**Background**
A rental firm hires out machines for washing building facades and solar panels. Its customers now use lifts and ropes, which are slow and put people at height. The firm wants a hose-fed cleaning drone: a battery-powered multicopter that takes its water from a pump on the ground. Hirers will treat it roughly, load it into vans and fly it wet all day.

**Goals**
- Lift 30 kg of hanging hose and water, and fly for at least 15 minutes with it.
- Wash at up to 15 L/min, with every water part rated for 310 bar.
- Cover a band at least 0.6 m wide, without gaps, from 0.5 m away.
- Wash panels below and walls ahead. The direction may be set on the ground.
- Let the pilot see the surface, and start and stop the spray in flight.
- Come down under control after the loss of any one motor.
- Pack for the van, and change batteries, without tools.

**Constraints**
- Packed size: at most 1.3 x 1.3 m on the floor and 0.8 m high, batteries included.
- Mass with batteries, without hose: at most 50 kg, so that two people can lift it.
- Supply: 51.8 V, to suit the firm's chargers.
- Water connection: the M22 x 1.5 coupling of a pressure washer's hose.
- If the hose snags, the structure must hold everything that the rotors can pull, with a factor of 1.5 on yield.
- Electrical units: IP65. One pinched signal lead or wet signal plug may stop one motor at most.
- Volume: 200 a year.
- Price: a middle-priced professional machine. Cost matters, but less than surviving hire.
- Processes and suppliers are open.

The designer's answer:

**What the hose does to the loads**

I set the design mass at 37 kg with batteries. With 30 kg of hose that is 67 kg, or 657 N. For control in gusts I want more than twice that in thrust. Six propellers at 265 N give 1,590 N.

A snagged hose then feels 1,590 N less the aircraft's own 363 N, which is 1,227 N, and less if the aircraft turns out heavier. I take 1,200 N as the frame's main load case. The jets matter less: 0.25 kg/s leaving at 224 m/s pushes back with 56 N.

**Six rotors, and how far apart**

Four rotors would be cheaper, but a quadcopter that loses one can't hold its attitude. Eight add two more arms and drives. With six, I can throttle back the rotor opposite a dead one, and the other four carry 657 / 4 = 164 N each.

The propellers are 920 mm across. The closest pair of rotors, tail and rear side, stands 964 mm apart, which leaves 44 mm between tips.

Ideal hover power is 6 x 110^1.5 / √(2 x 1.225 x 0.665) = 5.4 kW. At about 62% overall efficiency that becomes 8.8 kW, or 170 A. At the 43 kg that I estimate from the pieces, it is 9.9 kW, or 191 A.

**Arms that fold sideways**

Folding the arms down looks simple, but they lie 556 mm above the floor and even the shortest reaches 581 mm from its hinge to its lamp. They would hit the ground. So each arm swings level about an upright 6 mm pin.

The pin shouldn't carry flight loads. A threaded sleeve, M52 x 1.5, spans the hinge and draws the two butt faces together. Seven turns and 57 mm of travel free it by hand. The longest arm puts 265 x 0.596 = 158 N m on the joint, or 237 N m with the factor of 1.5. Keeping a 50 mm face shut against that takes a pull of 237 / 0.025 = 9.5 kN, far more than hands get from an M52 thread. So the sleeve must carry the moment even if the faces part.

On the socket's 10 mm flange alone, the sleeve would press with 6 x 237,000 / (50 x 10²) = 284 MPa, over the metal's yield of 240 MPa. Its nose therefore reaches on along the socket, with 0.1 mm of play, and presses there with 6 x 237,000 / (45.4 x 25²) = 50 MPa. The fork sees 39 MPa over its 27 mm, and the sleeve's own wall 41 MPa.

The arms are carbon tube, 40 x 37 mm. At the socket's mouth the bending stress is 265 x 520 / 1,683 = 82 MPa.

**Motors and blades**

Direct drive avoids a gearbox in the spray. Loaded hover takes about 4.5 N m at the design mass, but 4.5 x 80 / 67 = 5.4 N m with the aircraft at its full 50 kg. So the motor is ordered for 5.4 N m continuously, with potted windings, and for 11 N m at peak. Torque follows thrust, so 265 N asks for 4.5 x 265 / 110 = 10.8 N m. At 100 rpm/V, 11 N m takes about 115 A, inside the controller's 120 A peak. A limit of 113 A, set in each controller, holds the thrust to 265 N. Two sealed 6001 bearings carry the shaft, and the lower one takes the thrust.

The blades fold on 8 mm shoulder screws between a hub and a plate, so each pivot is held at both ends. They are glass-filled nylon. A 13 mm root would cool badly in one shot, so a spar is moulded round a bronze bush and the blade over the spar. I estimate 3.3 kN of pull at 3,750 rpm and 54 MPa in the eye, to be proved by spinning.

**A frame round the batteries**

On legs of this height, packs on top of a flat frame would stand about 860 mm high, over the van's limit. Instead, two 25 x 45 mm box rails run fore and aft, and both packs hang in cages between them. Four 8 mm cross members tie the rails.

At each end, two plates sandwich the rails and the arm stubs. Spring pins carry the moments, and spacers keep the bolts from crushing the boxes. With every rotor at full thrust and the hose held, each rail bends with about 190 N m. Through its screw holes that gives 190,000 / 2,590 = 73 MPa.

**Holding the hose, not the pipe**

Hanging the hose from its water fitting would put 1,200 N on a 10 mm pipe. An M8 eye in a 4 mm deck of 7075 takes the pull. A separate bracket holds the inlet against side loads and the hose nut's torque.

Two runners carry the deck between the landing loops. The worst runner moment, taking its ends as pinned, is 261 N x 0.236 m = 61.6 N m. A 16 mm tube with a 5 mm wall has a section modulus of 394 mm³, so it sees 156 MPa. Welding softens 6061, so the whole rack is heat-treated to T6 after welding. On a yield of 240 MPa the factor is 1.54.

**Five jets and one valve**

Five nozzles stand 135 mm apart. From 0.5 m, each 25 degree fan is 222 mm wide, so neighbours overlap. Tips of 0.55 mm should pass 15 L/min at 250 bar.

The bar is stainless tube, 22 x 3 mm. At 310 bar its bore sees 31 x (121 + 64) / (121 - 64) = 101 MPa, away from the drilled holes.

After the pump stops, the pressure left in a long hose would go on feeding the nozzles, so the valve flies. Its servo gives 4 N m continuously against about 3 N m needed.

The bar turns in two clamps, from 57 degrees backward to 55 forward. A stop there keeps its feed hose off the ground. For walls the bar is refitted end for end, and the hose then swings up.

**Power and signals in the wet**

Two packs of 36 Ah work in parallel. Each feeds a board that serves three drives, and leads link the two sockets. The plugs are keyed, and the live pins are recessed.

A shared data bus to the motors would need fewer wires, but one short could stop them all. Each drive has its own signal lead and an isolated input. The rear leads run inside the right rail. A tilting camera shows the surface.

**Making two hundred sets**

That volume pays for injection moulds only where pieces repeat: 2,400 blades, 1,200 lamp lenses and 1,200 capacitor covers a year. The canopies are vacuum-formed, so their walls have 3 degrees of draft. Frame pieces are sawn from stock box or laser-cut. Hinges and motor parts are turned, and the spray bar's clamps are milled.

**Building and repairing it**

Rails, cross members and cages come first, then boards, stubs and plates, then the landing gear with its rack. The water side is pressure-tested before the arms go on.

Motors are built on the bench and held by four screws from below. The windings plug into the controller as the motor is set down, so a damaged motor comes off whole. A tray lifts the flight controller clear of the front board.

**Check against the brief**

- 30 kg payload: thrust is 2.4 times the design weight. My estimate from the pieces, however, is 43 kg, not 37. Hover then takes 4.9 N m, 9% more than at the design mass but inside the motor's 5.4 N m. Motor temperature is to be tested, and the payload may have to drop; as that would miss the brief, the motor must then grow.
- 15 minutes: 80% of 3.73 kWh gives 20 minutes at 37 kg, 18 at 43 kg and 15.6 at 50 kg. To be tested.
- 50 kg: to be weighed. My 43 kg leaves 7 kg for the boom.
- Packed size: met, at about 1.03 x 1.05 x 0.70 m without the boom, which must fit in too. The right-hand side arms must fold before the nose and tail arms.
- No tools for packing or batteries: met, with lock sleeves, thumb screws and hand plugs.
- 51.8 V and M22 x 1.5: met.
- 15 L/min: 5 x 0.238 mm² x 224 m/s gives 16 L/min at 250 bar, before the tips' losses, so the flow is to be measured. 310 bar: to be proof-tested, above all at the bar's holes, where about 2.5 x 101 = 252 MPa exceeds 304's yield of 205 MPa. A thicker bar and its fatigue must be worked out first, and the cutting-ring joints ordered for 310 bar.
- 0.6 m band from 0.5 m: met on panels, 0.76 m. Missed on walls, because the nose propeller reaches 0.96 m beyond the nozzles and keeps them further off. A boom that comes off by hand must carry them 0.96 - 0.5 = 0.46 m further forward, plus the propeller's gap to the wall; the aircraft's balance and the obstacle radar's view have to be worked out with it.
- Panels and walls: panels met. Walls are to be tested with the boom on, as without it the jets must clean from about a metre or more, and the bar has to be refitted for them.
- Seeing and switching the spray: met.
- Loss of one motor: thrust suffices even at 43 kg, with 179 N from each of four rotors. That takes 7.3 N m, above the continuous rating, so motor heat and control about the upright axis are to be tested. Tilt and turning can't be steered apart: with nose and tail stopped, both front rotors turn one way and both rear ones the other. A landing while turning must be worked out, or the rotor layout must change.
- Snagged hose: missed at the deck, the rest to be tested. The runner has 1.54, or 1.50 at the full 1,227 N. Beside the eye's 9 mm hole the deck then sees 82,300 / 232 = 355 MPa, only 1.42 on a yield of 503 MPa, so it must be thicker than 4 mm. By calculation the arm locks carry 1.5 x 158 = 237 N m without yielding, even if their faces part. The pull test must cover the whole path, the locks and slanting pulls too.
- IP65: to be tested. Most bought electronics are rated IP67, and the batteries, their connectors, the camera and the tail light are ordered as IP65. The windings are potted up to their plug pins, and the backs of the lamp boards are coated. The motors are open, however, and the bays only drain, so the whole aircraft needs a spray test.
- One lead, one motor: met for the drives by the separate signal leads. A pinched compass or receiver lead could short the flight controller's supply and stop all six, so those outlets must be ordered short-proof.
- Price: not costed.
- Rough hire: not shown. Hard landings and knocks in the van are still to be worked out.

The model below still lacks the boom, the thicker deck and the thicker spray bar, which must be in it before I release it.

design.py (build123d, millimetres) builds the pieces and their assembly, and ends with product, the parts list, where each made piece names the folder of its shop programs. Its other words: bodies: what moves as one, the first standing still; joins: how the copies of a body hold; joints: a tree, each at 0 in the pose drawn; stops: copies that meet at the end of a range; cables: drawn only; order: each copy with the way it comes from, and how far; show: about six seconds of the product at work; yearly: how many are made in a year; spec: the ratings, loads, sizes and flows of such a product; drives: what moves each axis; tools: tool points with their payload; balances: it walks, flies, swims or balances. Part 1 of 5:

FILE: design.py
"""Hose-fed cleaning hexacopter: six folding arms, two batteries and a five-nozzle spray bar.

The nose points to -y, the spray bar lies along x, and the skids stand on z = 0.
"""

import functools
import math
from collections import namedtuple

from build123d import *


UP, DOWN = (0, 0, 1), (0, 0, -1)
RIGHT, LEFT = (1, 0, 0), (-1, 0, 0)
AFT, FORE = (0, 1, 0), (0, -1, 0)
SIDES = (1, -1)
PITCH = {3: 0.5, 4: 0.7, 5: 0.8, 6: 1.0, 8: 1.25}
CLEAR = {3: 3.4, 4: 4.5, 5: 5.5, 6: 6.6, 8: 9}
PRESS = 0.02  # pins' holes are reamed so much under size
CLINCH_D = 4.2  # hole and shank of a self-clinching M3 nut or standoff

# ---------------------------------------------------------------- layout
ARM_Z = 556  # height of the arms' axes
NOSE_ROTOR, TAIL_ROTOR = (0, -1000), (0, 945)
FRONT_ROTOR, REAR_ROTOR = (862, -517), (858, 505)  # on the +x side
FRONT_SWEEP, REAR_SWEEP = 10, 12  # of the side arms, from the x axis
REACH = {"Centre": 518, "Front": 533, "Rear": 596}  # from the hinge's butt face to the rotor

# ---------------------------------------------------------------- centre frame
BOX, BOX_WALL, BOX_R = 45, 2, 2  # stock aluminium box of the stubs; the rails are as high
RAIL_W, RAIL_X = 25, 157.5
RAIL_FROM, RAIL_TO = -362, 325
RAIL_BOLT_X = 163  # off centre, so that the leads pass inside the rail
RAIL_BOLT_Y = {"Front": (-350, -275), "Rear": (270, 313)}
RAIL_PIN_Y = {"Front": (-333, -292), "Rear": (283, 300)}
FRAME_PIN_D, FRAME_PIN_L, FRAME_PIN_WALL = 6, 50, 0.75  # spring pins through both plates and the box carry the arms' moments in shear
RAIL_PORT_Y = (-312, 291)  # the signal leads pass from bay to bay in the right rail
SPARE_Y = 122  # screws close a spare pair of holes in the right rail
GROMMET_HOLE, GROMMET_BORE = 16, 12
CRUSH_D, CRUSH_PLAY, CRUSH_SHORT = {4: 7, 5: 8}, 0.2, 0.1  # spacers keep the bolts from crushing the boxes; the frame's are short, so that both walls are gripped first
RIVET_NUT_D, RIVET_NUT_L = 6, 10
BEAM_T, BEAM_L = 8, 2 * RAIL_X - RAIL_W
BEAM_SCREW_Z, BEAM_THREAD = (14, -14), 16
BEAM_SLOTS = [(-58, 46, 27), (0, 46, 27), (58, 46, 27), (-121, 14, 14), (121, 14, 14)]  # middle, length, height
PLATE_T, PLATE_BEND_R = 2, 2
LOWER_Z, UPPER_Z = ARM_Z - BOX / 2 - PLATE_T, ARM_Z + BOX / 2  # undersides of the bay plates
LOWER_INSET, UPPER_INSET = 3.5, 9  # from the canopy's rim
STUB_L = {"Centre": 60, "Front": 228, "Rear": 166}
STUB_BOLT_X = {"Centre": (-50,), "Front": (-216, -146), "Rear": (-154, -70)}  # from the outer end
STUB_PIN_X = {"Centre": -38, "Front": -181, "Rear": -112}
STUB_BOLT_Y = 13
AERIAL_X, AERIAL_D, AERIAL_L, AERIAL_PITCH, AERIAL_STUD = -48, 8, 96, 0.75, 6  # under the front stubs
RTK_HOLE, RTK_SCREWS = 8, [(AERIAL_X + x, s * 12) for x in (12, -12) for s in SIDES]  # on top of them, the closed seat of an optional RTK aerial

# ---------------------------------------------------------------- canopies: origin on the rim in the middle of the end wall, +y inward
CANOPY_Z, CANOPY_WALL, CANOPY_DRAFT, CANOPY_EDGE_R = 531, 2, 3, 5
CANOPY_Y = {"Front": -467, "Rear": 412}
CANOPY_PLAN = {  # x, y and radius of the rim's corners
    "Front": [(84, 0, 25), (117, 9, 40), (236, 98, 16), (197, 160, 60), (184, 214, 14), (134, 220, 14), (112, 197, 20)],
    "Rear": [(100, 0, 60), (224, 14, 16), (240, 88, 20), (176, 166, 16), (132, 172, 14), (112, 152, 20)],
}
CANOPY_ROOF = {  # y, crown, the crease's x and z, the shoulder's x and z, height at the roof's edge
    "Front": [(-5, 84, 80, 79, 114, 65, 56), (50, 104, 90, 97, 135, 69, 58), (100, 116, 98, 108, 145, 76, 60), (160, 123, 104, 115, 150, 93, 70), (230, 125, 108, 118, 150, 103, 76)],
    "Rear": [(-5, 82, 84, 77, 125, 67, 62), (45, 102, 94, 95, 140, 76, 62), (95, 115, 102, 106, 148, 86, 62), (140, 122, 106, 112, 150, 94, 64), (180, 124, 108, 114, 150, 96, 64)],
}
ROOF_HALF = 250
RECESS_W, RECESS_H, RECESS_DEPTH, RECESS_R = 126, 70, 6, 6  # round the nose arm
RECESS_SLOPE = RECESS_DEPTH - CANOPY_WALL  # its sides fall at 45 degrees
PANEL_W, PANEL_H = RECESS_W + 10, RECESS_H + 5
CANOPY_SCREWS = {"Front": [(0, 0.45), (3, 0.55)], "Rear": [(0, 0.4), (2, 0.45)]}  # wall of the plan, and how far along it
CANOPY_SCREW_Z = 24
SEALING_WASHER, SEALING_WASHER_SET = (3, 6, 0.6), 0.5  # under the canopy's screws, and how thick it is once they are tight
TAB_W, TAB_BELOW = 12, 7  # tabs of the upper plates, which take the canopy's screws
NOTCH_GAP, NOTCH_R, STUB_NOTCH_R = 2, 5, 8.2
SEAL_T, SEAL_SQUEEZE, SEAL_LAP, SEAL_HOLE = 4, 1.7, 3, 10.5
PLATE_EAR, SEAL_EAR = (13, 32), (22, 40)  # round the rear forks' screws, which lie near the rim
UPPER_WINDOWS = {"Front": [(118, 76, 54), (155, 134, 42)], "Rear": [(117, 134, 42)]}  # y, length, width: the boards come out through them

# ---------------------------------------------------------------- arm hinge: origin in the butt face, +x outward, the pin towards +y
FOLD = {"Centre": 90, "Front": 101, "Rear": 101}  # the tongue's flat back lies on the floor of the fork's slot
HINGE_D, HINGE_BORE, HINGE_MOUTH = 50, 18, 1.5  # HINGE_MOUTH: chamfers where the leads bend and slide
PIN_D, PIN_L, PIN_Y = 6, 28, 17
KNUCKLE_R, KNUCKLE_FILLET, KNUCKLE_BLANK = 7.3, 5.2, 7.5  # the tongue's back and the slot's floor lie KNUCKLE_R from the pin
KNUCKLE_RELIEF = 0.3  # the knuckle is set back from the pin, so that it clears the floor until the stop
SLOT_W, TONGUE_W, TONGUE_BACK_L = 12, 11.9, 12
EAR_ROOM_Y, EAR_ROOM_DEPTH = 4, 9.3
STUB_END, PLUG_L, PLUG_AF, PLUG_D, PLUG_BORE, PLUG_BORE_END = -43, 30, 40.7, 49, 28, -13
FORK_HOLLOW_D, FORK_HOLLOW_FROM, FORK_HOLLOW_TO = 44, -39, -14
PLUG_SIDE_X, PLUG_TOP_X, PLUG_TOP_Y = (-51, -65), -58, 9
LOCK_D, LOCK_PITCH, LOCK_MINOR, LOCK_TO = 52, 1.5, 50.4, -31  # M52 x 1.5 on the fork, from the stub's end
LOCK_RELIEF_D, LOCK_RELIEF_FROM, LOCK_RELIEF_TO = 52.4, -32, -28.5  # in the sleeve
LOCK_CONE = 30  # behind the socket's flange, from the axis
ORING_X, ORING_D, ORING_CORD, ORING_GROOVE = 18, 42, 2, 2.8  # the sleeve's nose rides on it for the last three turns and squeezes it by 12%
FLANGE_L, SOCKET_D, SOCKET_L, SOCKET_FLOOR, SOCKET_BORE = 10, 45.4, 76, 22, 40.2
SOCKET_RING_X, SOCKET_RING_W, SOCKET_RING_D = 49, 2, 44  # a groove between the cross pins
SOCKET_HOLLOW_D, SOCKET_HOLLOW_X = 32, 13
CROSS_PIN_X, CROSS_PIN_D, CROSS_PIN_L = (38, 62), 4, 44
SLEEVE_D, SLEEVE_NOSE_D, SLEEVE_FROM, SLEEVE_TAPER, SLEEVE_TO = 58, 53, -41, 4, 45  # the long nose fits the socket closely, and carries the arm's moment even if the butt faces part
SLEEVE_BORE, SLEEVE_NOSE_BORE = 50.12, 45.5
FLUTES, FLUTE_D, FLUTE_DEPTH = 12, 16, 1.2
LOCK_TURNS, UNLOCK = 7, 57  # the sleeve leaves the fork's thread, and slides the rest of the way off the hinge
TUBE_D, TUBE_BORE, TUBE_END = 40, 37, 10  # TUBE_END: beyond the rotor's axis

# ---------------------------------------------------------------- drive pod: origin on the arm's axis under the rotor, +x outward
CLAMP_FROM, CLAMP_TO, CLAMP_D = -55, 40, 46
PAD_W, PAD_Z = 40, 23
LUG_W, LUG_Z, FOOT_W, FOOT_T = 14, -36, 26, 3.5
SLIT, CROSS_SLIT_X, CROSS_SLIT_Z = 1.5, (13, -38), 4
PINCH_X, PINCH_Z = (-47, -24, 1), -27
LOCATE_X, LENS_SCREW_X = -22, 34
LEAD_HOLE_X, LEAD_HOLE, LEAD_BORE, LEAD_ROOM = 24, 22, 18, 26  # a grommet in the housing's floor passes the last plug beside the other leads; LEAD_ROOM: in the clamp
POWER_RISER_X, SIGNAL_RISER_X = 21, 26.5
HOUSING_FROM, HOUSING_TO, HOUSING_W, HOUSING_R = -90, 42, 56, 4
SKIRT_Z, SKIRT_T, FLOOR_Z, HOUSING_TOP, HOUSING_WALL = 15, 3, 25, 45, 2.2
HOUSING_SCREWS = [(x, s * 15) for x in (-47, 4) for s in SIDES]
LID_SCREWS = [(x, s * 23.5) for x in (37.5, -85.5) for s in SIDES]
BASE_SCREWS = [(x, s * 27) for x in (12, -12) for s in SIDES]  # from below, past the clamp, so that the motor comes off whole
BASE_BOSS_D, BASE_BOSS_BLEND, BASE_SCREW_Z, BASE_SCREW_WELL = 11, 6.2, 28, 7.5
LID_BOSS_D, POCKET_R, LID_THREAD = 7, 3.2, 8
LID_T = 2
LID_TOP = HOUSING_TOP + LID_T
PHASE_X, PHASE_Y, PHASE_HOLE = -27, (-10, 0, 10), 7.5  # the winding's three pins plug into the controller as the motor is set down
PHASE_SLEEVE_D, PHASE_PIN_D, PHASE_PIN_L, PHASE_BLOCK = 7, 4, 9, (10, 28)
PHASE_SEAL = (20, 34)  # foam round the pins' sleeves, which the lid squeezes by 30%
COVER_TO, COVER_WALL, HUMP_X, HUMP_L, HUMP_W, HUMP_H, HUMP_LOW = -55, 1.5, -72.5, 31, 37, 16, 10
MOTOR_D = 104
BASE_FOOT_D, BASE_RIM_Z, BASE_TOP, BASE_LAND_D, BASE_LAND_Z = 70, 50.5, 52, 68, 53
DRAINS, DRAIN_D, DRAIN_R = 8, 13, 43  # water leaves the motor and air enters it
POST_D, POST_TOP, STATOR_SEAT_D, STATOR_SEAT_Z, POST_LAND = 34, 80, 37, 60, 24
BEARING_D, BEARING_OD, BEARING_W, BEARING_SPLIT = 12, 28, 8, 17.1  # 6001, sealed on both sides (2RS)
BEARING_SEAT, BEARING_SLIDE = BEARING_OD - 0.02, BEARING_OD + 0.02  # the lower one is pressed in and takes the thrust; the upper one slides on a wave washer
WAVE_D, WAVE_BORE, WAVE_T, WAVE_H = 27.6, 23, 0.3, 1.4  # 3.4 free
BEARING_Z = (53, POST_TOP - BEARING_W)
SPACER_D, SPACER_BORE, SPACER_L = 16, 12.1, BEARING_Z[1] - BEARING_Z[0] - BEARING_W
STATOR_D, STACK_FROM, STACK_H, YOKE_D, YOKE_BORE = 96, 57, 20, 72, 64  # 9620 stator
SLOTS, POLES, TOOTH_W, COIL_W, COIL_OVER = 36, 42, 3, 6, 3
RING_FROM, RING_TO, RING_BORE, MAGNET_T, MAGNET_W = 53.5, 80, 101, 2, 6
BELL_SPIGOT, BELL_BORE, BELL_SIDE_Z, BELL_TOP, BELL_FLAT_D = 2.5, 98, 87, 92, 40
BELL_UNDER_Z, BELL_SEAT_Z = 85, 89
VENTS, VENT_Z, VENT_H, VENT_CUTTER, VENT_R = 16, 81, 4, 20, 57
SHAFT_FLANGE_D, SHAFT_FLANGE_T, PILOT_D, PILOT_TOP = 32, 6, 10, 96
SHAFT_END, SHAFT_THREAD = BEARING_Z[0] + 0.3, 13
HUB_SCREWS = [(x, s * 8) for x in (8, -8) for s in SIDES]
PIVOT_X, PIVOT_D, PIVOT_L, PIVOT_THREAD, PIVOT_HEAD = 35, 8, 30, 9, (13, 3)
PIVOT_NUT_ROOM, PIVOT_NUT_Z = 24, 99  # under the hub, which leaves each pivot a reamed seat 8.5 long
HUB_W, HUB_D, HUB_BLEND, HUB_TOP, PIVOT_PAD_D, PIVOT_Z = 26, 36, 8, 98, 32, 107.5
SPINE_W, SPINE_BLEND, RIB_T, RIB_W = 8, 4.2, 6, 27
HUB_PLATE_T, HUB_PLATE_WAIST, HUB_PLATE_NOTCH_R = 8, 8, 4.5  # the hub's screws pass the waist, so that the propeller goes on whole
CROWN_D, CROWN_W, CROWN_BLEND, CROWN_SLOPE, CROWN_RUN = 18, 6, 12, 30, 11.5  # the plate's flat top, and the slopes that fall from it
WASHER_D, WASHER_T, ROOT_D, ROOT_T, ROOT_FLOAT = 38, 0.5, 40, 13, 0.2
DISC_D, DISC_BORE, DISC_T, DISC_FREE, DISC_FITTED = 27.7, 17.3, 0.4, 1.1, 0.75  # two in series press each root up against the plate with 75 N, 0.7 from solid
DISC_GROOVE_D, DISC_GROOVE_BORE, DISC_GROOVE = DISC_D + 0.5, DISC_BORE - 0.5, 2 * DISC_FITTED - ROOT_FLOAT
BUSH_D, BUSH_BORE, GATE_FLAT = 14, 12, 19.5  # a bush is moulded into the solid root
PIVOT_SLEEVE_D, PIVOT_SLEEVE_L = BUSH_BORE - 0.05, ROOT_T + 2 * WASHER_T + ROOT_FLOAT  # through it each pivot screws the plate down on the hub, with 5 kN
HUB_PLATE_Z = PIVOT_Z + PIVOT_SLEEVE_L
BLADE_Z = HUB_PLATE_Z - WASHER_T - ROOT_T / 2
DISC_Z = PIVOT_Z - DISC_GROOVE + DISC_FITTED  # where their rims meet
BLADE_FOLD = 130  # the neck meets the hub's rib
STOW, STOW_FAN = 93, {"Centre": 0, "Front": 8, "Rear": -8}  # blades and hubs, packed
BLADE_ROWS = [  # from the pivot: y and z of the leading edge, y and z of the trailing edge, thickness in the middle and at the edges
    (4, 18, 0, -18, 0, 12.4, 11), (14, 17, 0, -17, 0, 12.4, 10.4), (26, 16.5, 0, -16.5, 0, 12, 8.6), (41, 18, 3, -20.5, -4.5, 10.4, 4), (62, 21, 7, -38, -14, 8.2, 1.2),
    (91, 22, 9, -49, -20, 6.8, 1), (126, 22, 9, -47, -18, 6.2, 1), (196, 19, 8, -39, -10, 5.3, 1), (276, 16, 6, -31, -5, 4.4, 0.8),
    (356, 12, 4, -23, -2, 3.3, 0.8), (404, 9, 3, -18, -1, 2.5, 0.8), (425, 4, 2, -16, -1, 2, 0.8),
]
BLADE_STATIONS, BLADE_FULLNESS, CAMBER = (0, 0.08, 0.25, 0.5, 0.75, 1), (0, 0.72, 1, 0.72, 0.32, 0), 0.035  # full near the leading edge, against flutter
SKIN, SPAR_T, SPAR_EYE_T, SPAR_EDGE, SPAR_INSET = 2, 4, 4.5, 1, 3  # the blade is moulded over a spar; SPAR_INSET: round the eye
SPAR_CHORDS = [(0.12, 0.88), (0.12, 0.88), (0.12, 0.88), (0.1, 0.82), (0.08, 0.6), (0.08, 0.55), (0.09, 0.5), (0.12, 0.42)]  # its share of the first rows
PIP_D, PIPS = 3, [(106, 2), (176, 4)]  # they centre the spar in the blade's mould
GATE_STUB = (0.3, 4, 2.5)  # what is left of the spar's gate is moulded in
LENS_D, LENS_L, LENS_BORE, LENS_FRONT, LENS_EDGE_R = 44.5, 23, 37, 3, 6
SPIGOT_D, SPIGOT_L, LENS_HOLE = 39.45, 10, 3.2
LENS_TAB_W, LENS_TAB_Z, LENS_TAB_L, LENS_TAB_WALL = 20, 39, 13, 2
LENS_RINGS, LENS_RIBS, LENS_RIB_L, LENS_RIB_W, LENS_RIB_H = (7, 13), (-5, 0, 5), 13, 1.6, 0.6  # on its face and on its tab
LAMP_D, LAMP_SEAT, BOARD_T = 36, 3, 1.6
MOULD_DRAFT = 1

# ---------------------------------------------------------------- batteries and their cages
PACK_Y = (32, 152)
PACK_W, PACK_T, PACK_Z, PACK_TOP = 170, 104, 350, 631
HEAD_W, HEAD_T, HEAD_Z, HEAD_SEAM_Z = 176, 110, 581, 596
HANDLE_SPAN, HANDLE_RISE, HANDLE_W, HANDLE_T = 108, 24, 22, 4
PACK_LEAD_X, PACK_LEAD_D, PACK_PLAY, PACK_CHAMFER = -68, 19, 0.3, 2
PACK_BOOT_D, PACK_BOOT_H = 28, 7
CAGE_T, CAGE_X, CAGE_FROM, CAGE_TO, CAGE_FLANGE = 1.5, 86, 334, 577, 18  # CAGE_X: inner face
CAGE_L = PACK_Y[1] - PACK_Y[0] - BEAM_T
CAGE_WINDOW_W, CAGE_WINDOWS = 80, [(356, 446), (460, 522)]
CAGE_BOLT_X, CAGE_BOLT_Z = 97, (ARM_Z - 12, ARM_Z + 12)
CAGE_TIE_Z, CAGE_TIE_SPACER_D = (345, 453), 6  # screws tie the two cages together, and close the same holes in the outer flanges
FLOOR_T, FLOOR_DROP, FLOOR_SCREW_Y, FLOOR_SCREW_Z = 2, 16, 40, 340
FLOOR_LIP, FLOOR_LIP_ANGLE = 11, 70  # the lips flare as wide as the cross members' gap
FLOOR_WINDOW = (130, 66)
CAGE_WEB, CAGE_LEG = CAGE_L - 2 * (CAGE_T + PLATE_BEND_R), CAGE_FLANGE - CAGE_T - PLATE_BEND_R
FLOOR_WEB = 2 * (CAGE_X - FLOOR_T - PLATE_BEND_R)
FLOOR_LIP_W, FLOOR_LIP_AT, FLOOR_END_W = FLOOR_WEB - 8, PACK_T / 2 - 1.7, 92
PLUG_X, PLUG_W, PLUG_T, PLUG_R, PLUG_SEAM_Z, PLUG_SHOULDER_Z, PLUG_TOP, SOCKET_Z = -184, 38, 26, 5, 575, 611, 636, 528
PLUG_EAR_Y, PLUG_EAR_Z, PLUG_EAR_T, PLUG_EAR_R = 25, 10, 4, 6
PLUG_GROOVE, PLUG_GROOVES_Z, SOCKET_GROOVES_Z = (1.5, 0.8), (597, 602, 607), (531, 535, 539, 548, 556, 564)  # width and depth; the ribs lie between them
CONTACT_D, CONTACT_Y, CONTACT_BACK = 8, 9, 4  # on both halves the contacts end CONTACT_BACK inside the insulation
SHROUD_D, SHROUD_L, SHROUD_PLAY = 14, 20, 0.2  # one is round and one square, so that a reversed plug stops with its contacts 8 from the pins
POLE_X, POLE_Y, POLE_DEPTH = {1: -190.5, -1: -179.5}, 9, 8  # under each socket, two screw terminals for plus and two for minus

# ---------------------------------------------------------------- landing gear: origin on the floor under its middle
GEAR_Y = -10
LEG_D, LEG_WALL, LEG_BEND_R = 25, 1.5, 50
LEG_TOP_Y, KNEE_Z, SKID_X, SKID_Y = 222, 440, 250, 395
HUMP_FOOT_Y, HUMP_Y, HUMP_Z = 175, 110, 116
FOOT_D, FOOT_L, FOOT_Y = 38, 92, 274
SKID_Z = FOOT_D / 2
LEG_SOCKET_D, LEG_SOCKET_L, LEG_SOCKET_FLOOR, LEG_SOCKET_CHEEK, LEG_BOLT_Z = 33, 40, 8, 42, -25
LEG_SOCKET_BORE, LEG_SOCKET_HEAD_D = LEG_D + 0.2, 40
BEAM_Y = (GEAR_Y - LEG_TOP_Y, PACK_Y[0] - (CAGE_L + BEAM_T) / 2, sum(PACK_Y) / 2, GEAR_Y + LEG_TOP_Y)
COLLAR_Z, COLLAR_D, COLLAR_L, COLLAR_LUG_W, COLLAR_REACH, COLLAR_FLOOR, COLLAR_BOLT = 235, 31, 24, 24, 46, 25, 19
CROSS_D, CROSS_FLAT, CROSS_BEND_R, CROSS_WALL = 18, 105, 45, 2
RUNNER_D, RUNNER_X = 16, 80
RUNNER_WALL = 5  # the runners carry the hose's pull from the deck to the cross tubes
SADDLE_L, SADDLE_UNDER, SADDLE_GAP, SADDLE_EDGE = 10, 4, 0.4, 5  # SADDLE_EDGE: from a screw to the tube, and to the end
DECK_T, DECK_EAR_Y, DECK_EAR_W, DECK_HALF, DECK_WAIST = 4, (-222, 60), 32, 99, 48
DECK_SLOT = (25, 58, 36)  # y, length, width: the water inlet passes
DECK_HOLE_Y, DECK_HOLE_D = -196, 22
EYE_Y, EYE_D, EYE_L = -50, 8, 13  # anchor for the hanging hose, which bears all that the rotors can pull

# ---------------------------------------------------------------- valve unit and spray bar
CHEEK_T, CHEEK_GAP = 3, 30
CHEEK_OUTLINE = [(-190, 0), (-190, 139), (-130, 139), (-130, 92), (-104, 88), (-70, 122), (-26, 84), (-2, 62), (8, 42), (-24, 0)]  # y, height over the deck
ANGLE_Y, ANGLE_L, ANGLE_LEG, ANGLE_T, ANGLE_HOLE = (-139, -114, -89, -64), 22, 25, 3, 15
VALVE_Y, VALVE_Z, VALVE_L, VALVE_H = -160, 334, 46, 36
VALVE_SCREWS = [(VALVE_Y + s * 17, VALVE_Z + z) for s in SIDES for z in (12, -12)]
BALL_D, STEM_D, STEM_END, WATER_BORE = 16, 8, 27, 6
TANG_D, TANG_AF = 14, 5  # the stem's head
PIPE_D, STUD_D, STUD_PITCH, STUD_L = 10, 16, 1.5, 11  # cutting-ring joints ISO 8434-1, size 10 L: M16 x 1.5
CONE_D, CONE_L, PIPE_SEAT = 12.3, 5.4, 7  # their 24 degree cone, and how deep the pipe goes in
CUTTING_RING_D, CUTTING_RING_IN, CUTTING_RING_OUT = 13.5, 4.5, 4  # from the cone's mouth
UNION_AF, UNION_L, UNION_LAP = 19, 15.5, 8  # UNION_LAP: over the stud
PORT_GAP, NIPPLE_SEAL_D = 1, 12  # a copper ring lies on the floor of each port on the bar
OUTLET_Y, STRAINER_Y, STRAINER_D, STRAINER_BRANCH, STRAINER_BOSS, STRAINER_L = -295, -104, 20, 18, 25, 54
INLET_SLOPE, BLOCK_AT, BLOCK_W, BLOCK_L = 45, 97, 26, 14
INLET_AF, INLET_NUT_L, INLET_THREAD, INLET_END = 22, 9, 16, 36  # a neck takes the hose's nut clear under the deck
INLET_SHANK, BULKHEAD_NUT = 48, (24, 8)  # M16 x 1.5 from the hexagon to the pipe's union; the lock nut's flats and height
BULKHEAD_W, BULKHEAD_T, BULKHEAD_LIP, BULKHEAD_BELOW, BULKHEAD_HOLE = 42, 8, 3, 16, 16.5  # the inlet's bracket
BULKHEAD_FOOT, BULKHEAD_BLEND, BULKHEAD_PLAY = 25, 6.2, 0.2
BULKHEAD_SCREW_AT, BULKHEAD_SCREW_X = 15, (-14, 0, 14)  # along its foot, and across
BLOCK_SCREW, BLOCK_BORE, BLOCK_THREAD = 9, 10.2, 8
PIPE_L = {"Outlet": VALVE_Y - VALVE_L / 2 - OUTLET_Y - 2 * (STUD_L - PIPE_SEAT), "Inlet": 142}
MOUNT_W, MOUNT_H, MOUNT_SCREW_Z, MOUNT_THREAD, SERVO_THREAD = 10, 15, -11, 7, 6  # the servo stands on two blocks between the cheeks, under the valve
COUPLING_D, COUPLING_FROM, COUPLING_TO = 18, 21, 33
COUPLING_L, COUPLING_SLOT = COUPLING_TO - COUPLING_FROM, STEM_END - COUPLING_FROM + 0.3
SPLINE_D, SPLINE_ROOT, SPLINE_TEETH, SPLINE_DEPTH, SPLINE_PLAY = 8, 7.2, 15, 5, 0.06  # a giant-scale servo's 15-tooth spline
BAR_D, BAR_WALL, BAR_L, BAR_CAP = 22, 3, 600, 3
NOZZLE_X = [135 * k for k in range(-2, 3)]
NIPPLE_D, NIPPLE_PITCH, NIPPLE_L, NIPPLE_THREAD, NIPPLE_FOOT = 14, 1.5, 40, 10, 3  # M14 x 1.5; NIPPLE_FOOT: the blank below the tube's crown
COUPLER_L, QUICK_D, QUICK_GROOVE, QUICK_L, TIP_L = 32, 11.8, 9.4, 16, 12  # 1/4 inch quick coupling
ORIFICE = 0.55  # five tips pass 15 L/min at 250 bar
FERRULE_L, HOSE_D = 62, 12
STOP_RING_D, STOP_RING_L, STOP_RING_PLAY = 29, 4, 0.2  # inside each clamp
SPRAY_RANGE = (-57, 55)  # from an outer nozzle meeting its clamp to the stop that keeps the hose off the ground; for walls the bar is refitted end for end, and its hose then swings up
STOP_LUG_W, STOP_LUG_R, STOP_PIN_R, STOP_PIN_D, STOP_PIN_L = 6, 22, 19, 4, 10  # a lug on each ring, and one pin in the right clamp
BAR_LEG_Z, BAR_OFFSET = 96, 46  # the cross clamps on the front legs
JAW_L, JAW_WALL, JAW_EAR, JAW_GAP, JAW_SCREW, JAW_NECK, JAW_BACK, JAW_FILLET = 20, 3.5, 5, 1, 9, 16, 19, 3.1
SWIVEL_SEAT, SWIVEL_BORE = LEG_D / 2 + 3.5, 10  # the swivel screw's head lies under the leg
RADAR_X, RADAR_Y, RADAR_SIZE, RADAR_Z = -52, -415, (62, 20, 70), 240
BRACKET_W, BRACKET_T, BRACKET_BEND_R, BRACKET_H, BRACKET_TAIL, BRACKET_BOLT, RADAR_SCREW_Z = 40, 4, 4, 44, 21, 12, 32
CAMERA_Y, CAMERA_Z, CAMERA_DROP, CAMERA_W, CAMERA_H, CAMERA_DEEP, CAMERA_LAMP_X = -392, 490, 26, 96, 32, 34, 32
CAMERA_EAR_R, CAMERA_NECK, CAMERA_GLASS, CAMERA_RIM, CAMERA_SEAM = 8, 36, 17, 4, 8
CAMERA_SCREWS = [(s * 34, CAMERA_Y + y) for s in SIDES for y in (10, -10)]

# ---------------------------------------------------------------- electronics
POWER_BOARD, POWER_BOARD_Y, POWER_SPACER = (124, 50), {"Front": -312, "Rear": 293}, 6
POWER_BOARD_T, POWER_BOARD_R = 3.4, 3
POWER_BOARD_HOLES = [(sx * 57, sy * 14) for sx in SIDES for sy in SIDES]
POWER_BOARD_Z = LOWER_Z + PLATE_T + POWER_SPACER
FEED_PAD_X, FEED_PAD_Y, FEED_PAD_HOLE = 13, -8, 7  # the battery's leads come up from below, plus at -x
FEED_HOLE, FEED_BORE, FEED_Z = 14, 10, (498, 487)  # their grommets in the lower plate; their heights under the rail
DRIVE_PAD_X, DRIVE_PAD_Y, DRIVE_PAD_GAP, DRIVE_PAD_HOLE = (28, 0, -28), 19, 7, 4.4  # on the edge away from the arms, so that the plugs lie over the board
OUTLET_PAD = (46, 9)
LINK_Z, OUTLET_Z = 569.5, 574.5  # these leads pass over the plugs
SIGNAL_DROPS = {"nose": (0, -346), "front right": (26, -342), "front left": (-26, -342), "rear right": (54, 284), "tail": (0, 280), "rear left": (-52, 276)}  # where each drive's signal lead turns down to its arm
RAIL_LEADS = {"rear left": (16, -327), "tail": (12, -323), "rear right": (4, -319), "tail light": (-4, -315)}  # x out of the flight controller, and y on the way to the rail
RAIL_LEADS_DROP_Y, RAIL_LEADS_PITCH, LIGHT_SIGNAL_Y = -343, 2.6, 288
TRAY_Y, TRAY_SIZE, TRAY_R = -310, (250, 50), 6
TRAY_SCREWS = [(sx * 119, sy * 18) for sx in SIDES for sy in SIDES]
CONTROLLER_AT, CONVERTER_AT, SATELLITE_AT, RECEIVER_AT, PAYLOAD_AT = (0, TRAY_Y), (-86, TRAY_Y), (86, TRAY_Y), (-64, -420), (64, -420)
CONTROLLER_SIZE, CONVERTER_SIZE, SATELLITE_SIZE, RECEIVER_SIZE, PAYLOAD_SIZE = (72, 46, 18), (50, 36, 16), (50, 16), (46, 30, 14), (46, 30, 18)
CAMERA_PORT = (-416, 6)  # y, and height over the upper plate: the camera's lead crosses from the radio receiver to the payload module under the other leads
COMPASS_Y, COMPASS_SIZE = -42, (26, 26, 9)  # on the radar's bracket, 250 from the nearest power lead
TAIL_LIGHT_AT, TAIL_LIGHT_HOLE, TAIL_LIGHT_SIZE = (60, 385), 8, (26, 10)
PAYLOAD_GROMMET, RISER_AT = (20, -351), (8, -368)  # leads go down to camera, valve, radar and compass, and come up to the modules
LAMP_LEAD_Y, LAMP_LOOP_X = -2, -25  # the loop lets the lamp's plug come out with the lens
ESC_FROM, ESC_TO, ESC_W, ESC_UNDER, ESC_TOP, ESC_PLATE_W, ESC_PLATE_TO = -84, 32, 36, 30, 42.2, 40, 11
ESC_EAR_Z, ESC_WELL = 28, 8.5  # the housing's screws hold it
CAPACITOR_D, CAPACITOR_X, CAPACITOR_Y, CAPACITOR_TOP = 12.5, -77.5, 7, 59
TERMINAL_Z = 55  # underside of the windings' terminals
DRIVE_LEAD_D, SIGNAL_LEAD_D, BUS_LEAD_D, MAIN_LEAD_D = 5.5, 2.5, 3.5, 9.5
BEND = 3.2  # the leads' least radius, in diameters
POWER_LEAD_Z, SIGNAL_LEAD_Z, PIN_SWERVE, SLACK_R = 5, -4, 3, 13  # from the arm's axis; they swerve over and under the cross pins
DRIVE_PLUG, SIGNAL_PLUG = (10, 32), (6, 24)  # sealed, and thin enough to be drawn through the arm one by one

# ---------------------------------------------------------------- standard parts
BUTTON_HEAD = {3: (5.7, 1.65, 2), 4: (7.6, 2.2, 2.5), 5: (9.5, 2.75, 3)}  # ISO 7380: across, high, key
CAP_HEAD = {3: (5.5, 3, 2.5), 4: (7, 4, 3), 5: (8.5, 5, 4)}  # ISO 4762
LOCK_NUT = {3: (5.5, 2.4, 4, 5.2), 4: (7, 3.2, 5, 6.6), 5: (8, 4.7, 6.2, 7.5), 6: (10, 5.2, 7, 9.4)}  # ISO 10511: flats, hexagon, height, collar
SERVO_CASE, SERVO_EARS, SERVO_EAR_T, SERVO_UP, SERVO_DOWN, SERVO_AXIS, SERVO_COLLAR, SERVO_TIP = (59.5, 29), 78, 3, 12, 38, 15, 14, 19.5
SERVO_MIDDLE = SERVO_AXIS - SERVO_CASE[0] / 2
SERVO_HOLE_X, SERVO_HOLE_Y = [SERVO_MIDDLE + s * 35 for s in SIDES], 7.5

# ---------------------------------------------------------------- places that follow from the sizes
Arm = namedtuple("Arm", "name kind bay rotor heading fold spin blades")  # fold, spin: 1 is anticlockwise from above
ARMS = [
    Arm("nose", "Centre", "Front", NOSE_ROTOR, -90, 1, 1, 9),
    Arm("front right", "Front", "Front", FRONT_ROTOR, -FRONT_SWEEP, 1, -1, 72),
    Arm("rear right", "Rear", "Rear", REAR_ROTOR, REAR_SWEEP, -1, 1, 106),
    Arm("tail", "Centre", "Rear", TAIL_ROTOR, 90, -1, -1, -5),
    Arm("rear left", "Rear", "Rear", (-REAR_ROTOR[0], REAR_ROTOR[1]), 180 - REAR_SWEEP, 1, 1, 71),
    Arm("front left", "Front", "Front", (-FRONT_ROTOR[0], FRONT_ROTOR[1]), 180 + FRONT_SWEEP, -1, -1, 111),
]
BAYS = ("Front", "Rear")


def seat(point, out):
    """The place of a screw whose head bears at point and looks along out."""
    return Plane(origin=point, z_dir=out).location


def spot(place, *point):
    return (place * Pos(*point)).position


def way(place, direction):
    return spot(place, *direction) - place.position


def pod_at(arm):
    return Pos(*arm.rotor, ARM_Z) * Rot(0, 0, arm.heading)


def root_at(arm):
    return pod_at(arm) * Pos(-REACH[arm.kind], 0, 0)


def hinge_at(arm):
    return root_at(arm) * Rot(0 if arm.fold > 0 else 180, 0, 0)


def stub_at(arm):
    return root_at(arm) * Pos(STUB_END, 0, 0)


def rotor_at(arm):
    return Pos(*arm.rotor, ARM_Z) * Rot(0, 0, arm.blades)


def pivots_at(arm, z):
    return [rotor_at(arm) * Rot(0, 0, turn) * Pos(PIVOT_X, 0, z) for turn in (0, 180)]


def lens_at(arm):
    return pod_at(arm) * Plane(origin=(CLAMP_TO, 0, 0), x_dir=DOWN, z_dir=RIGHT).location


def board_at(bay, z=0):
    return Pos(0, POWER_BOARD_Y[bay], POWER_BOARD_Z + z) * Rot(0, 0, 0 if bay == "Front" else 180)


def leg_socket_at(sx, sy):
    return GEAR * Pos(sx * RAIL_X, sy * LEG_TOP_Y, ARM_Z - BOX / 2) * Rot(0, 0, 90 - 90 * sx)


def bay_at(bay, z=CANOPY_Z):
    return Pos(0, CANOPY_Y[bay], z) * Rot(0, 0, 0 if bay == "Front" else 180)


def in_bay(bay, points):
    """Points of the aircraft, as x and y from that bay's canopy."""
    return [tuple(spot(bay_at(bay).inverse(), *tuple(p)[:2], 0))[:2] for p in points]


def stub_bolts(bay):
    return [spot(stub_at(a), x, s * STUB_BOLT_Y, 0) for a in ARMS if a.bay == bay for x in STUB_BOLT_X[a.kind] for s in SIDES]


def frame_bolts(bay):
    return [*stub_bolts(bay), *[Vector(s * RAIL_BOLT_X, y, ARM_Z) for s in SIDES for y in RAIL_BOLT_Y[bay]]]


def frame_pins(bay):
    stubs = [spot(stub_at(a), STUB_PIN_X[a.kind], s * STUB_BOLT_Y, 0) for a in ARMS if a.bay == bay for s in SIDES]
    return [*stubs, *[Vector(s * RAIL_BOLT_X, y, ARM_Z) for s in SIDES for y in RAIL_PIN_Y[bay]]]


def feed_pads(bay):
    """Plus and minus, on the board's underside."""
    return [spot(board_at(bay), -s * FEED_PAD_X, FEED_PAD_Y, 0) for s in SIDES]


def pad(bay, x, y, z=POWER_BOARD_Z + POWER_BOARD_T):
    """On a distribution board, or above it at that height."""
    return spot(board_at(bay), x, y, z - POWER_BOARD_Z)


def into_arm(arm, s):
    """Corners of a lead, from where it comes to the arm's height into the stub; s is 1 for plus, -1 for minus and 0 for the signal."""
    root, across_board = root_at(arm), spot(board_at(arm.bay).inverse(), *arm.rotor, 0).X
    x = DRIVE_PAD_X[1] if arm.kind == "Centre" else math.copysign(DRIVE_PAD_X[0], across_board)
    start = pad(arm.bay, x + s * DRIVE_PAD_GAP, DRIVE_PAD_Y) if s else Vector(*SIGNAL_DROPS[arm.name], LINK_Z)
    mouth, y, z = STUB_END - STUB_L[arm.kind] + (6 if arm.kind == "Centre" else -8), s * (DRIVE_PLUG[0] + 1) / 2, POWER_LEAD_Z if s else SIGNAL_LEAD_Z
    approach = spot(root.inverse(), *pad(arm.bay, x, DRIVE_PAD_Y))
    turn = math.atan2(approach.Y, mouth - approach.X)
    return [start, Vector(start.X, start.Y, ARM_Z + z), spot(root, mouth + y * math.tan(turn / 2), y, z)]


def to_tail_light():
    """Its supply, from an outlet of the rear board."""
    start, (x, y) = (-OUTLET_PAD[0], OUTLET_PAD[1]), TAIL_LIGHT_AT
    over = pad("Rear", *start, OUTLET_Z)
    return [pad("Rear", *start), over, over + Vector(0, 55, 0), Vector(x - 1.5, y, OUTLET_Z), Vector(x - 1.5, y, LOWER_Z)]


def tail_light_signal():
    """From the rail's side of the rear bay."""
    x, y = TAIL_LIGHT_AT
    return [Vector(x + 2, LIGHT_SIGNAL_Y, LINK_Z), Vector(x + 2, y, LINK_Z), Vector(x + 2, y, LOWER_Z)]


def to_lamp(arm):
    down, y = SIGNAL_RISER_X, LAMP_LEAD_Y
    corners = [(down, y, ESC_UNDER), (down, y, 3), (14, -12, 3), (LAMP_LOOP_X, -12, 3), (LAMP_LOOP_X, -4, -13), (16, -4, -13), (30, y, 0), (CLAMP_TO + LAMP_SEAT - BOARD_T, y, 0)]
    return [spot(pod_at(arm), *p) for p in corners]


def plug_on(corners, leg, past):
    """The place of a plug that lies in a lead, so far past one of its corners."""
    heading = (corners[leg + 1] - corners[leg]).normalized()
    return seat(corners[leg] + heading * past, heading)


def plug_screws(arm):
    return [spot(root_at(arm), PLUG_TOP_X, s * PLUG_TOP_Y, 0) for s in SIDES]


def canopy_screws(bay):
    """Planes on the canopy's outer face, their z outward."""
    planes, lean = [], math.radians(CANOPY_DRAFT)
    for wall, along in CANOPY_SCREWS[bay]:
        for s in SIDES:
            a, b = (Vector(s * x, y, 0) for x, y, _ in CANOPY_PLAN[bay][wall : wall + 2])
            out = (b - a).normalized().cross(Vector(0, 0, s))
            at = a + (b - a) * along + (Vector(UP) - out * math.tan(lean)) * CANOPY_SCREW_Z
            planes.append(Plane(origin=at, x_dir=Vector(UP).cross(out), z_dir=out * math.cos(lean) + Vector(UP) * math.sin(lean)))
    return planes


def leg_point(z, sx=1, sy=-1):
    """On the axis of a slanted leg, from the landing gear's origin."""
    f = (KNEE_Z - z) / (KNEE_Z - SKID_Z)
    return Vector(sx * (RAIL_X + (SKID_X - RAIL_X) * f), sy * (LEG_TOP_Y + (SKID_Y - LEG_TOP_Y) * f), z)


def leg_way(sx=1, sy=-1):
    return (leg_point(KNEE_Z, sx, sy) - leg_point(SKID_Z, sx, sy)).normalized()


def collar_plane(sx, sy):
    """z up the leg, x along the end of the cross tube."""
    return Plane(origin=leg_point(COLLAR_Z, sx, sy), x_dir=(-sx * math.cos(SPLAY), 0, -math.sin(SPLAY)), z_dir=leg_way(sx, sy))


def jaw_at(sx):
    """A cross clamp's leg jaws: z up the leg, y towards the spray bar."""
    return GEAR * Plane(origin=leg_point(BAR_LEG_Z, sx), x_dir=BAR_WAY.cross(leg_way(sx)), z_dir=leg_way(sx)).location


def bar_jaw_at(sx):
    """A cross clamp's bar jaws: z along the bar, y towards the leg."""
    return Plane(origin=spot(jaw_at(sx), 0, BAR_OFFSET, 0), x_dir=(-BAR_WAY).cross(Vector(RIGHT)), z_dir=RIGHT).location


GEAR = Pos(0, GEAR_Y, 0)
SPLAY = math.atan2(SKID_X - RAIL_X, KNEE_Z - SKID_Z)
CORNERS = [(sx, sy) for sx in SIDES for sy in (-1, 1)]
LEG_TOP_Z = ARM_Z - BOX / 2 - LEG_SOCKET_FLOOR
RACK_Y = -leg_point(COLLAR_Z).Y
RACK_Z = COLLAR_Z - (leg_point(COLLAR_Z).X - CROSS_FLAT) * math.tan(SPLAY)
DECK_Z = RACK_Z + RUNNER_D / 2
DECK_TOP = DECK_Z + DECK_T
BAR_WAY = leg_way().cross(Vector(LEFT)).normalized()
BAR = Pos(0, *tuple(spot(jaw_at(1), 0, BAR_OFFSET, 0))[1:])
STOP_RING_X = leg_point(BAR_LEG_Z).X - JAW_L / 2 - STOP_RING_PLAY
STOP_LUG_TURN = SPRAY_RANGE[1] - Vector(AFT).get_angle(-BAR_WAY) + math.degrees(math.asin((STOP_LUG_W + STOP_PIN_D) / 2 / STOP_PIN_R))  # from the feed; the left ring's is the same once the bar is reversed
STOP_RINGS = [BAR * Rot(s * STOP_LUG_TURN, 0, 0) * Plane(origin=(s * STOP_RING_X, 0, 0), x_dir=AFT, z_dir=(-s, 0, 0)).location for s in SIDES]
STOP_PIN_DEPTH = STOP_PIN_L - STOP_RING_L

NIPPLES = [BAR * Plane(origin=Vector(x, 0, 0) + Vector(out) * BAR_D / 2, x_dir=RIGHT, z_dir=out).location for x, out in (*[(x, DOWN) for x in NOZZLE_X], (0, AFT))]
STRAINER = Pos(0, STRAINER_Y, VALVE_Z)
BRANCH = Rot(-INLET_SLOPE, 0, 0) * Pos(0, 0, STRAINER_BRANCH) * Rot(-90, 0, 0)  # on the strainer; z down the inlet pipe
INLET = STRAINER * BRANCH * Pos(0, 0, STRAINER_BOSS - PIPE_SEAT)
BLOCK = INLET * Pos(0, 0, BLOCK_AT)
BLOCK_SCREWS = [tuple(spot(BLOCK, 0, s * BLOCK_SCREW, 0))[1:] for s in SIDES]
CHEEK_X = CHEEK_GAP / 2 + CHEEK_T  # outer face
SERVO = Plane(origin=(0, VALVE_Y, VALVE_Z - COUPLING_TO + SPLINE_DEPTH - SERVO_TIP), x_dir=FORE, z_dir=UP).location
SERVO_HOLES = [(x, s * SERVO_HOLE_Y) for x in SERVO_HOLE_X for s in SIDES]
MOUNT_SCREWS = [tuple(spot(SERVO, x, 0, MOUNT_SCREW_Z))[1:] for x in SERVO_HOLE_X]
NOSE_PANEL = bay_at("Front") * Plane.XZ.rotated((-CANOPY_DRAFT, 0, 0)).offset(-CANOPY_WALL).location
CAMERA = Pos(0, CAMERA_Y, CAMERA_Z)
BRACKET = Pos(RADAR_X, GEAR_Y - RACK_Y, RACK_Z + CROSS_D / 2)
BRACKET_REACH = GEAR_Y - RACK_Y - RADAR_Y - RADAR_SIZE[1]
BRACKET_BEND_Y = -BRACKET_REACH + BRACKET_T + BRACKET_BEND_R
BRACKET_SCREWS = [(sx * BRACKET_BOLT, sy * (CROSS_D / 2 + SADDLE_EDGE)) for sx in SIDES for sy in SIDES]
RUNNER_HALF = RACK_Y - 4.5  # the tips of the coped ends are cut back
SADDLES = [(s * RUNNER_X, y) for s in SIDES for y in DECK_EAR_Y]
SADDLE_SCREWS = [(x + s * (RUNNER_D / 2 + SADDLE_EDGE), y) for x, y in SADDLES for s in SIDES]
DECK_TAPS = [(s * (CHEEK_X + ANGLE_HOLE), y) for s in SIDES for y in ANGLE_Y]
VALVE = Pos(0, VALVE_Y, VALVE_Z)
COUPLING = VALVE * Plane(origin=(0, 0, -COUPLING_FROM), x_dir=FORE, z_dir=DOWN).location
OUTLET = seat((0, OUTLET_Y, VALVE_Z), FORE)
WATER_INLET = INLET * Pos(0, 0, PIPE_L["Inlet"] - PIPE_SEAT + INLET_SHANK)
BULKHEAD = WATER_INLET * Plane(origin=(0, 0, 0), x_dir=UP, z_dir=LEFT).location
BULKHEAD_TOP = (spot(BULKHEAD, -BULKHEAD_T, 0, 0).Z - DECK_Z) / math.cos(math.radians(INLET_SLOPE))  # where the bracket's upper face meets the deck
BULKHEAD_SEAT = Pos(-BULKHEAD_T, BULKHEAD_TOP, 0) * Rot(0, 0, -INLET_SLOPE) * Plane(origin=(0, 0, 0), x_dir=DOWN, z_dir=FORE).location  # there, on the bracket: y aft and z up
BULKHEAD_SCREWS = [BULKHEAD * BULKHEAD_SEAT * Pos(x, BULKHEAD_SCREW_AT, DECK_T) for x in BULKHEAD_SCREW_X]
STUD_BEHIND, INLET_STUD = seat((0, 0, -STUD_L), DOWN), seat((0, 0, -INLET_SHANK), DOWN)  # the mouths of the cones, on their fittings
VALVE_STUDS = [seat((0, s * (VALVE_L / 2 + STUD_L), 0), (0, s, 0)) for s in (-1, 1)]
STRAINER_STUD = BRANCH * Pos(0, 0, STRAINER_BOSS)
UNIONS = [OUTLET * STUD_BEHIND, VALVE * VALVE_STUDS[0], STRAINER * STRAINER_STUD, WATER_INLET * INLET_STUD]
PIPES = {"Outlet": UNIONS[1] * Pos(0, 0, -PIPE_SEAT), "Inlet": INLET}
PHASE_PINS = [(PHASE_X, y) for y in PHASE_Y]
PIVOTS = [(s * PIVOT_X, 0) for s in SIDES]
PLUG_EARS = [(sy * PLUG_EAR_Y, sz * PLUG_EAR_Z) for sy in SIDES for sz in SIDES]
COUPLERS = [place * Pos(0, 0, NIPPLE_L - NIPPLE_THREAD) for place in NIPPLES]
UPPER_TOP = UPPER_Z + PLATE_T
TRAY, TRAY_TOP = Pos(0, TRAY_Y, UPPER_TOP), UPPER_TOP + PLATE_T
RAILS = {s: Pos(s * RAIL_X, 0, ARM_Z) for s in SIDES}
CAGE_SIDES = [Plane(origin=(s * CAGE_X, y, CAGE_FROM), x_dir=(0, s, 0), z_dir=(s, 0, 0)).location for y in PACK_Y for s in SIDES]
CAGE_BOLTS = [(s * CAGE_BOLT_X, y, z, n) for n, y in enumerate(BEAM_Y[1:]) for s in SIDES for z in CAGE_BOLT_Z]
CAGE_TIES = [(s * CAGE_BOLT_X, z) for s in SIDES for z in CAGE_TIE_Z]
OUTER_FLANGES = [seat((x, y - s * CAGE_L / 2, z), (0, -s, 0)) for y, s in zip(PACK_Y, SIDES) for x, z in CAGE_TIES]
ANGLES = [Plane(origin=(s * CHEEK_X, y, DECK_TOP), x_dir=(s, 0, 0), z_dir=(0, -s, 0)).location for s in SIDES for y in ANGLE_Y]
CHEEKS = {s: Plane(origin=(s * (CHEEK_GAP + CHEEK_T) / 2 - CHEEK_T / 2, 0, DECK_TOP), x_dir=AFT, z_dir=RIGHT).location for s in SIDES}
JAWS = [(place(s), d) for s in SIDES for place, d in ((jaw_at, LEG_D), (bar_jaw_at, BAR_D))]
SIDE_ARMS, CENTRE_ARMS = [a for a in ARMS if a.kind != "Centre"], [a for a in ARMS if a.kind == "Centre"]


# ================================================================ features
def drill(points, out, d, depth):
    """Holes from points on a face that looks along out."""
    with Locations(*[seat(p, out) for p in points]):
        Cylinder(d / 2, depth, align=(Align.CENTER, Align.CENTER, Align.MAX), mode=Mode.SUBTRACT)


def tap_blind(points, out, d, depth):
    """Tapped holes, drilled three pitches deeper than their thread."""
    drill(points, out, d, depth)
    drill(points, out, d - PITCH[d], depth + 3 * PITCH[d])


def turned(profile, axis=Axis.Z):
    """Revolves (radius, place along the axis) corners."""
    with BuildSketch(Plane.XZ) as section:
        Polygon(*[(r, a) if axis == Axis.Z else (a, r) for r, a in profile], align=None)
    revolve(section.sketch, axis)


def bent_strip(plane, thickness, radius, angle, length, width):
    """A flange that leaves plane's origin along its x, bends towards its z and runs on for length; the sheet lies on plane."""
    turn = math.radians(angle)
    on_arc = lambda r, a: (r * math.sin(a), thickness + radius - r * math.cos(a))
    run = Vector(math.cos(turn), math.sin(turn)) * length
    outer, inner = Vector(on_arc(radius + thickness, turn)), Vector(on_arc(radius, turn))
    with BuildSketch(Plane(origin=plane.origin, x_dir=plane.x_dir, z_dir=-plane.y_dir)) as section:
        with BuildLine():
            ThreePointArc((0, 0), on_arc(radius + thickness, turn / 2), outer)
            Polyline(outer, outer + run, inner + run, inner)
            ThreePointArc(inner, on_arc(radius, turn / 2), (0, thickness))
            Line((0, thickness), (0, 0))
        make_face()
    extrude(section.sketch, amount=width / 2, both=True)


def bent_tube(corners, d, wall, radius):
    with BuildLine() as path:
        FilletPolyline(*corners, radius=radius)
    with BuildSketch(Plane(origin=corners[0], z_dir=corners[1] - corners[0])) as section:
        Circle(d / 2)
        Circle(d / 2 - wall, mode=Mode.SUBTRACT)
    sweep(section.sketch, path.wire())


def box_section(w, h):
    with BuildSketch() as section:
        RectangleRounded(w, h, BOX_R)
        Rectangle(w - 2 * BOX_WALL, h - 2 * BOX_WALL, mode=Mode.SUBTRACT)
    return section.sketch


# ================================================================ centre frame
def bolted_through(points, out, d, across):
    """A box's holes for bolts whose spacers go in through the near wall and stand on the far one."""
    far = [Vector(p) - Vector(out) * across for p in points]
    return [(points, out, CRUSH_D[d] + CRUSH_PLAY, BOX_WALL), (far, -Vector(out), CLEAR[d], BOX_WALL)]


def rail_holes(side):
    """The holes of the rail on that side, from its axis: points, face, diameter, depth."""
    outer, x = (side, 0, 0), side * (RAIL_BOLT_X - RAIL_X)
    ports = [([(-RAIL_W / 2, y, 0) for y in RAIL_PORT_Y], LEFT, GROMMET_HOLE, BOX_WALL), ([(RAIL_W / 2, SPARE_Y, z) for z in BEAM_SCREW_Z], RIGHT, 3, BOX_WALL)]
    sockets = [([(-RAIL_W / 2, pack + y, z) for pack in PACK_Y for y, z in PLUG_EARS], LEFT, RIVET_NUT_D, BOX_WALL)]
    return [
        *bolted_through([(side * RAIL_W / 2, y, z) for y in BEAM_Y for z in BEAM_SCREW_Z], outer, 4, RAIL_W),
        *bolted_through([(x, y, BOX / 2) for bay in BAYS for y in RAIL_BOLT_Y[bay]], UP, 5, BOX),
        ([(x, y, BOX / 2) for bay in BAYS for y in RAIL_PIN_Y[bay]], UP, FRAME_PIN_D, BOX),
        *(ports if side > 0 else sockets),
    ]


def rail(side):
    with BuildPart() as part:
        extrude(Plane.XZ.offset(-RAIL_TO) * box_section(RAIL_W, BOX), amount=RAIL_TO - RAIL_FROM)
        for holes in rail_holes(side):
            drill(*holes)
    return part.part


def make_right_rail():
    return rail(1)


def make_left_rail():
    return rail(-1)


def make_cross_member():
    with BuildPart() as part:
        with BuildSketch():
            Rectangle(BEAM_L, BOX)
            for x, length, height in BEAM_SLOTS:
                with Locations((x, 0)):
                    RectangleRounded(length, height, 6, mode=Mode.SUBTRACT)
        extrude(amount=BEAM_T)
        drill([(s * CAGE_BOLT_X, z - ARM_Z, BEAM_T) for s in SIDES for z in CAGE_BOLT_Z], UP, CLEAR[4], BEAM_T)
        for s in SIDES:
            tap_blind([(s * BEAM_L / 2, z, BEAM_T / 2) for z in BEAM_SCREW_Z], (s, 0, 0), 4, BEAM_THREAD)
    return part.part


def stub_holes(kind):
    holes = [
        *bolted_through([(x, s * STUB_BOLT_Y, BOX / 2) for x in STUB_BOLT_X[kind] for s in SIDES], UP, 5, BOX),
        ([(STUB_PIN_X[kind], s * STUB_BOLT_Y, BOX / 2) for s in SIDES], UP, FRAME_PIN_D, BOX),
        ([(PLUG_TOP_X - STUB_END, s * PLUG_TOP_Y, BOX / 2) for s in SIDES], UP, CLEAR[5], BOX),
        ([(x - STUB_END, BOX / 2, 0) for x in PLUG_SIDE_X], AFT, CLEAR[4], BOX),
    ]
    if kind == "Front":
        holes += [([(AERIAL_X, 0, -BOX / 2)], DOWN, CLEAR[6], BOX_WALL), ([(AERIAL_X, 0, BOX / 2)], UP, RTK_HOLE, BOX_WALL), ([(*p, BOX / 2) for p in RTK_SCREWS], UP, 3, BOX_WALL)]
    return holes


def stub(kind):
    with BuildPart() as part:
        extrude(Plane.YZ * box_section(BOX, BOX), amount=-STUB_L[kind])
        for holes in stub_holes(kind):
            drill(*holes)
    return part.part


def make_centre_stub():
    return stub("Centre")


def make_front_stub():
    return stub("Front")


def make_rear_stub():
    return stub("Rear")


@functools.cache
def canopy_plan(bay, inset):
    plan = CANOPY_PLAN[bay]
    corners = [*plan, *[(-x, y, r) for x, y, r in reversed(plan)]]
    with BuildSketch() as sketch:
        with BuildLine():
            FilletPolyline([(x, y) for x, y, _ in corners], radius=[r for *_, r in corners], close=True)
        make_face()
        if inset:
            offset(amount=-inset)
    return sketch.sketch


def sleeved(bay):
    """The arms whose lock sleeves reach into that bay's canopy, as places from the canopy."""
    return [bay_at(bay, ARM_Z).inverse() * root_at(a) for a in ARMS if a.bay == bay and a.kind != "Front"]


def rim_screws(bay):
    """The middle of each pair of fork screws that lies just inside that bay's rim, as a place from the canopy."""
    return [bay_at(bay, ARM_Z).inverse() * root_at(a) * Pos(PLUG_TOP_X, 0) for a in ARMS if a.bay == bay and a.kind == "Rear"]


def bay_outline(bay, inset):
    with BuildSketch() as sketch:
        add(canopy_plan(bay, inset))
        for place in sleeved(bay):
            with Locations(place * Pos(STUB_END - 1, 0)):
                RectangleRounded(BOX * 2, SLEEVE_D + 4, 3, align=(Align.MIN, Align.CENTER), mode=Mode.SUBTRACT)
        if bay == "Front":
            RectangleRounded(PANEL_W + 2 * min(inset - CANOPY_WALL, 1.5), 2 * (RECESS_DEPTH + inset), 1, mode=Mode.SUBTRACT)
    return sketch.sketch


def bay_plate_face(bay, inset):
    screws = [p for a in ARMS if a.bay == bay and a.kind != "Front" for p in plug_screws(a)]
    with BuildSketch() as sketch:
        add(bay_outline(bay, inset))
        for place in rim_screws(bay):
            with Locations(place):
                RectangleRounded(*PLATE_EAR, 3)
        with Locations(*in_bay(bay, [*frame_bolts(bay), *screws])):
            Circle(CLEAR[5] / 2, mode=Mode.SUBTRACT)
    return sketch.sketch


def plate_pin_holes(bay):
    return [(*p, PLATE_T) for p in in_bay(bay, frame_pins(bay))], UP, FRAME_PIN_D, PLATE_T


def lower_plate_clinches(bay):
    board = [(x, POWER_BOARD_Y[bay] + y) for x, y in POWER_BOARD_HOLES]
    return in_bay(bay, board + (CAMERA_SCREWS if bay == "Front" else []))


def lower_plate(bay):
    with BuildPart() as part:
        extrude(bay_plate_face(bay, LOWER_INSET), amount=PLATE_T, dir=UP)
        drill([(*p, PLATE_T) for p in lower_plate_clinches(bay)], UP, CLINCH_D, PLATE_T)
        drill(*plate_pin_holes(bay))
        drill([(*p, PLATE_T) for p in in_bay(bay, feed_pads(bay))], UP, FEED_HOLE, PLATE_T)
        lead_way, d = (PAYLOAD_GROMMET, GROMMET_HOLE) if bay == "Front" else (TAIL_LIGHT_AT, TAIL_LIGHT_HOLE)
        drill([(*p, PLATE_T) for p in in_bay(bay, [lead_way])], UP, d, PLATE_T)
    return part.part


def make_front_lower_plate():
    return lower_plate("Front")


def make_rear_lower_plate():
    return lower_plate("Rear")


Tab = namedtuple("Tab", "root angle length hole out")
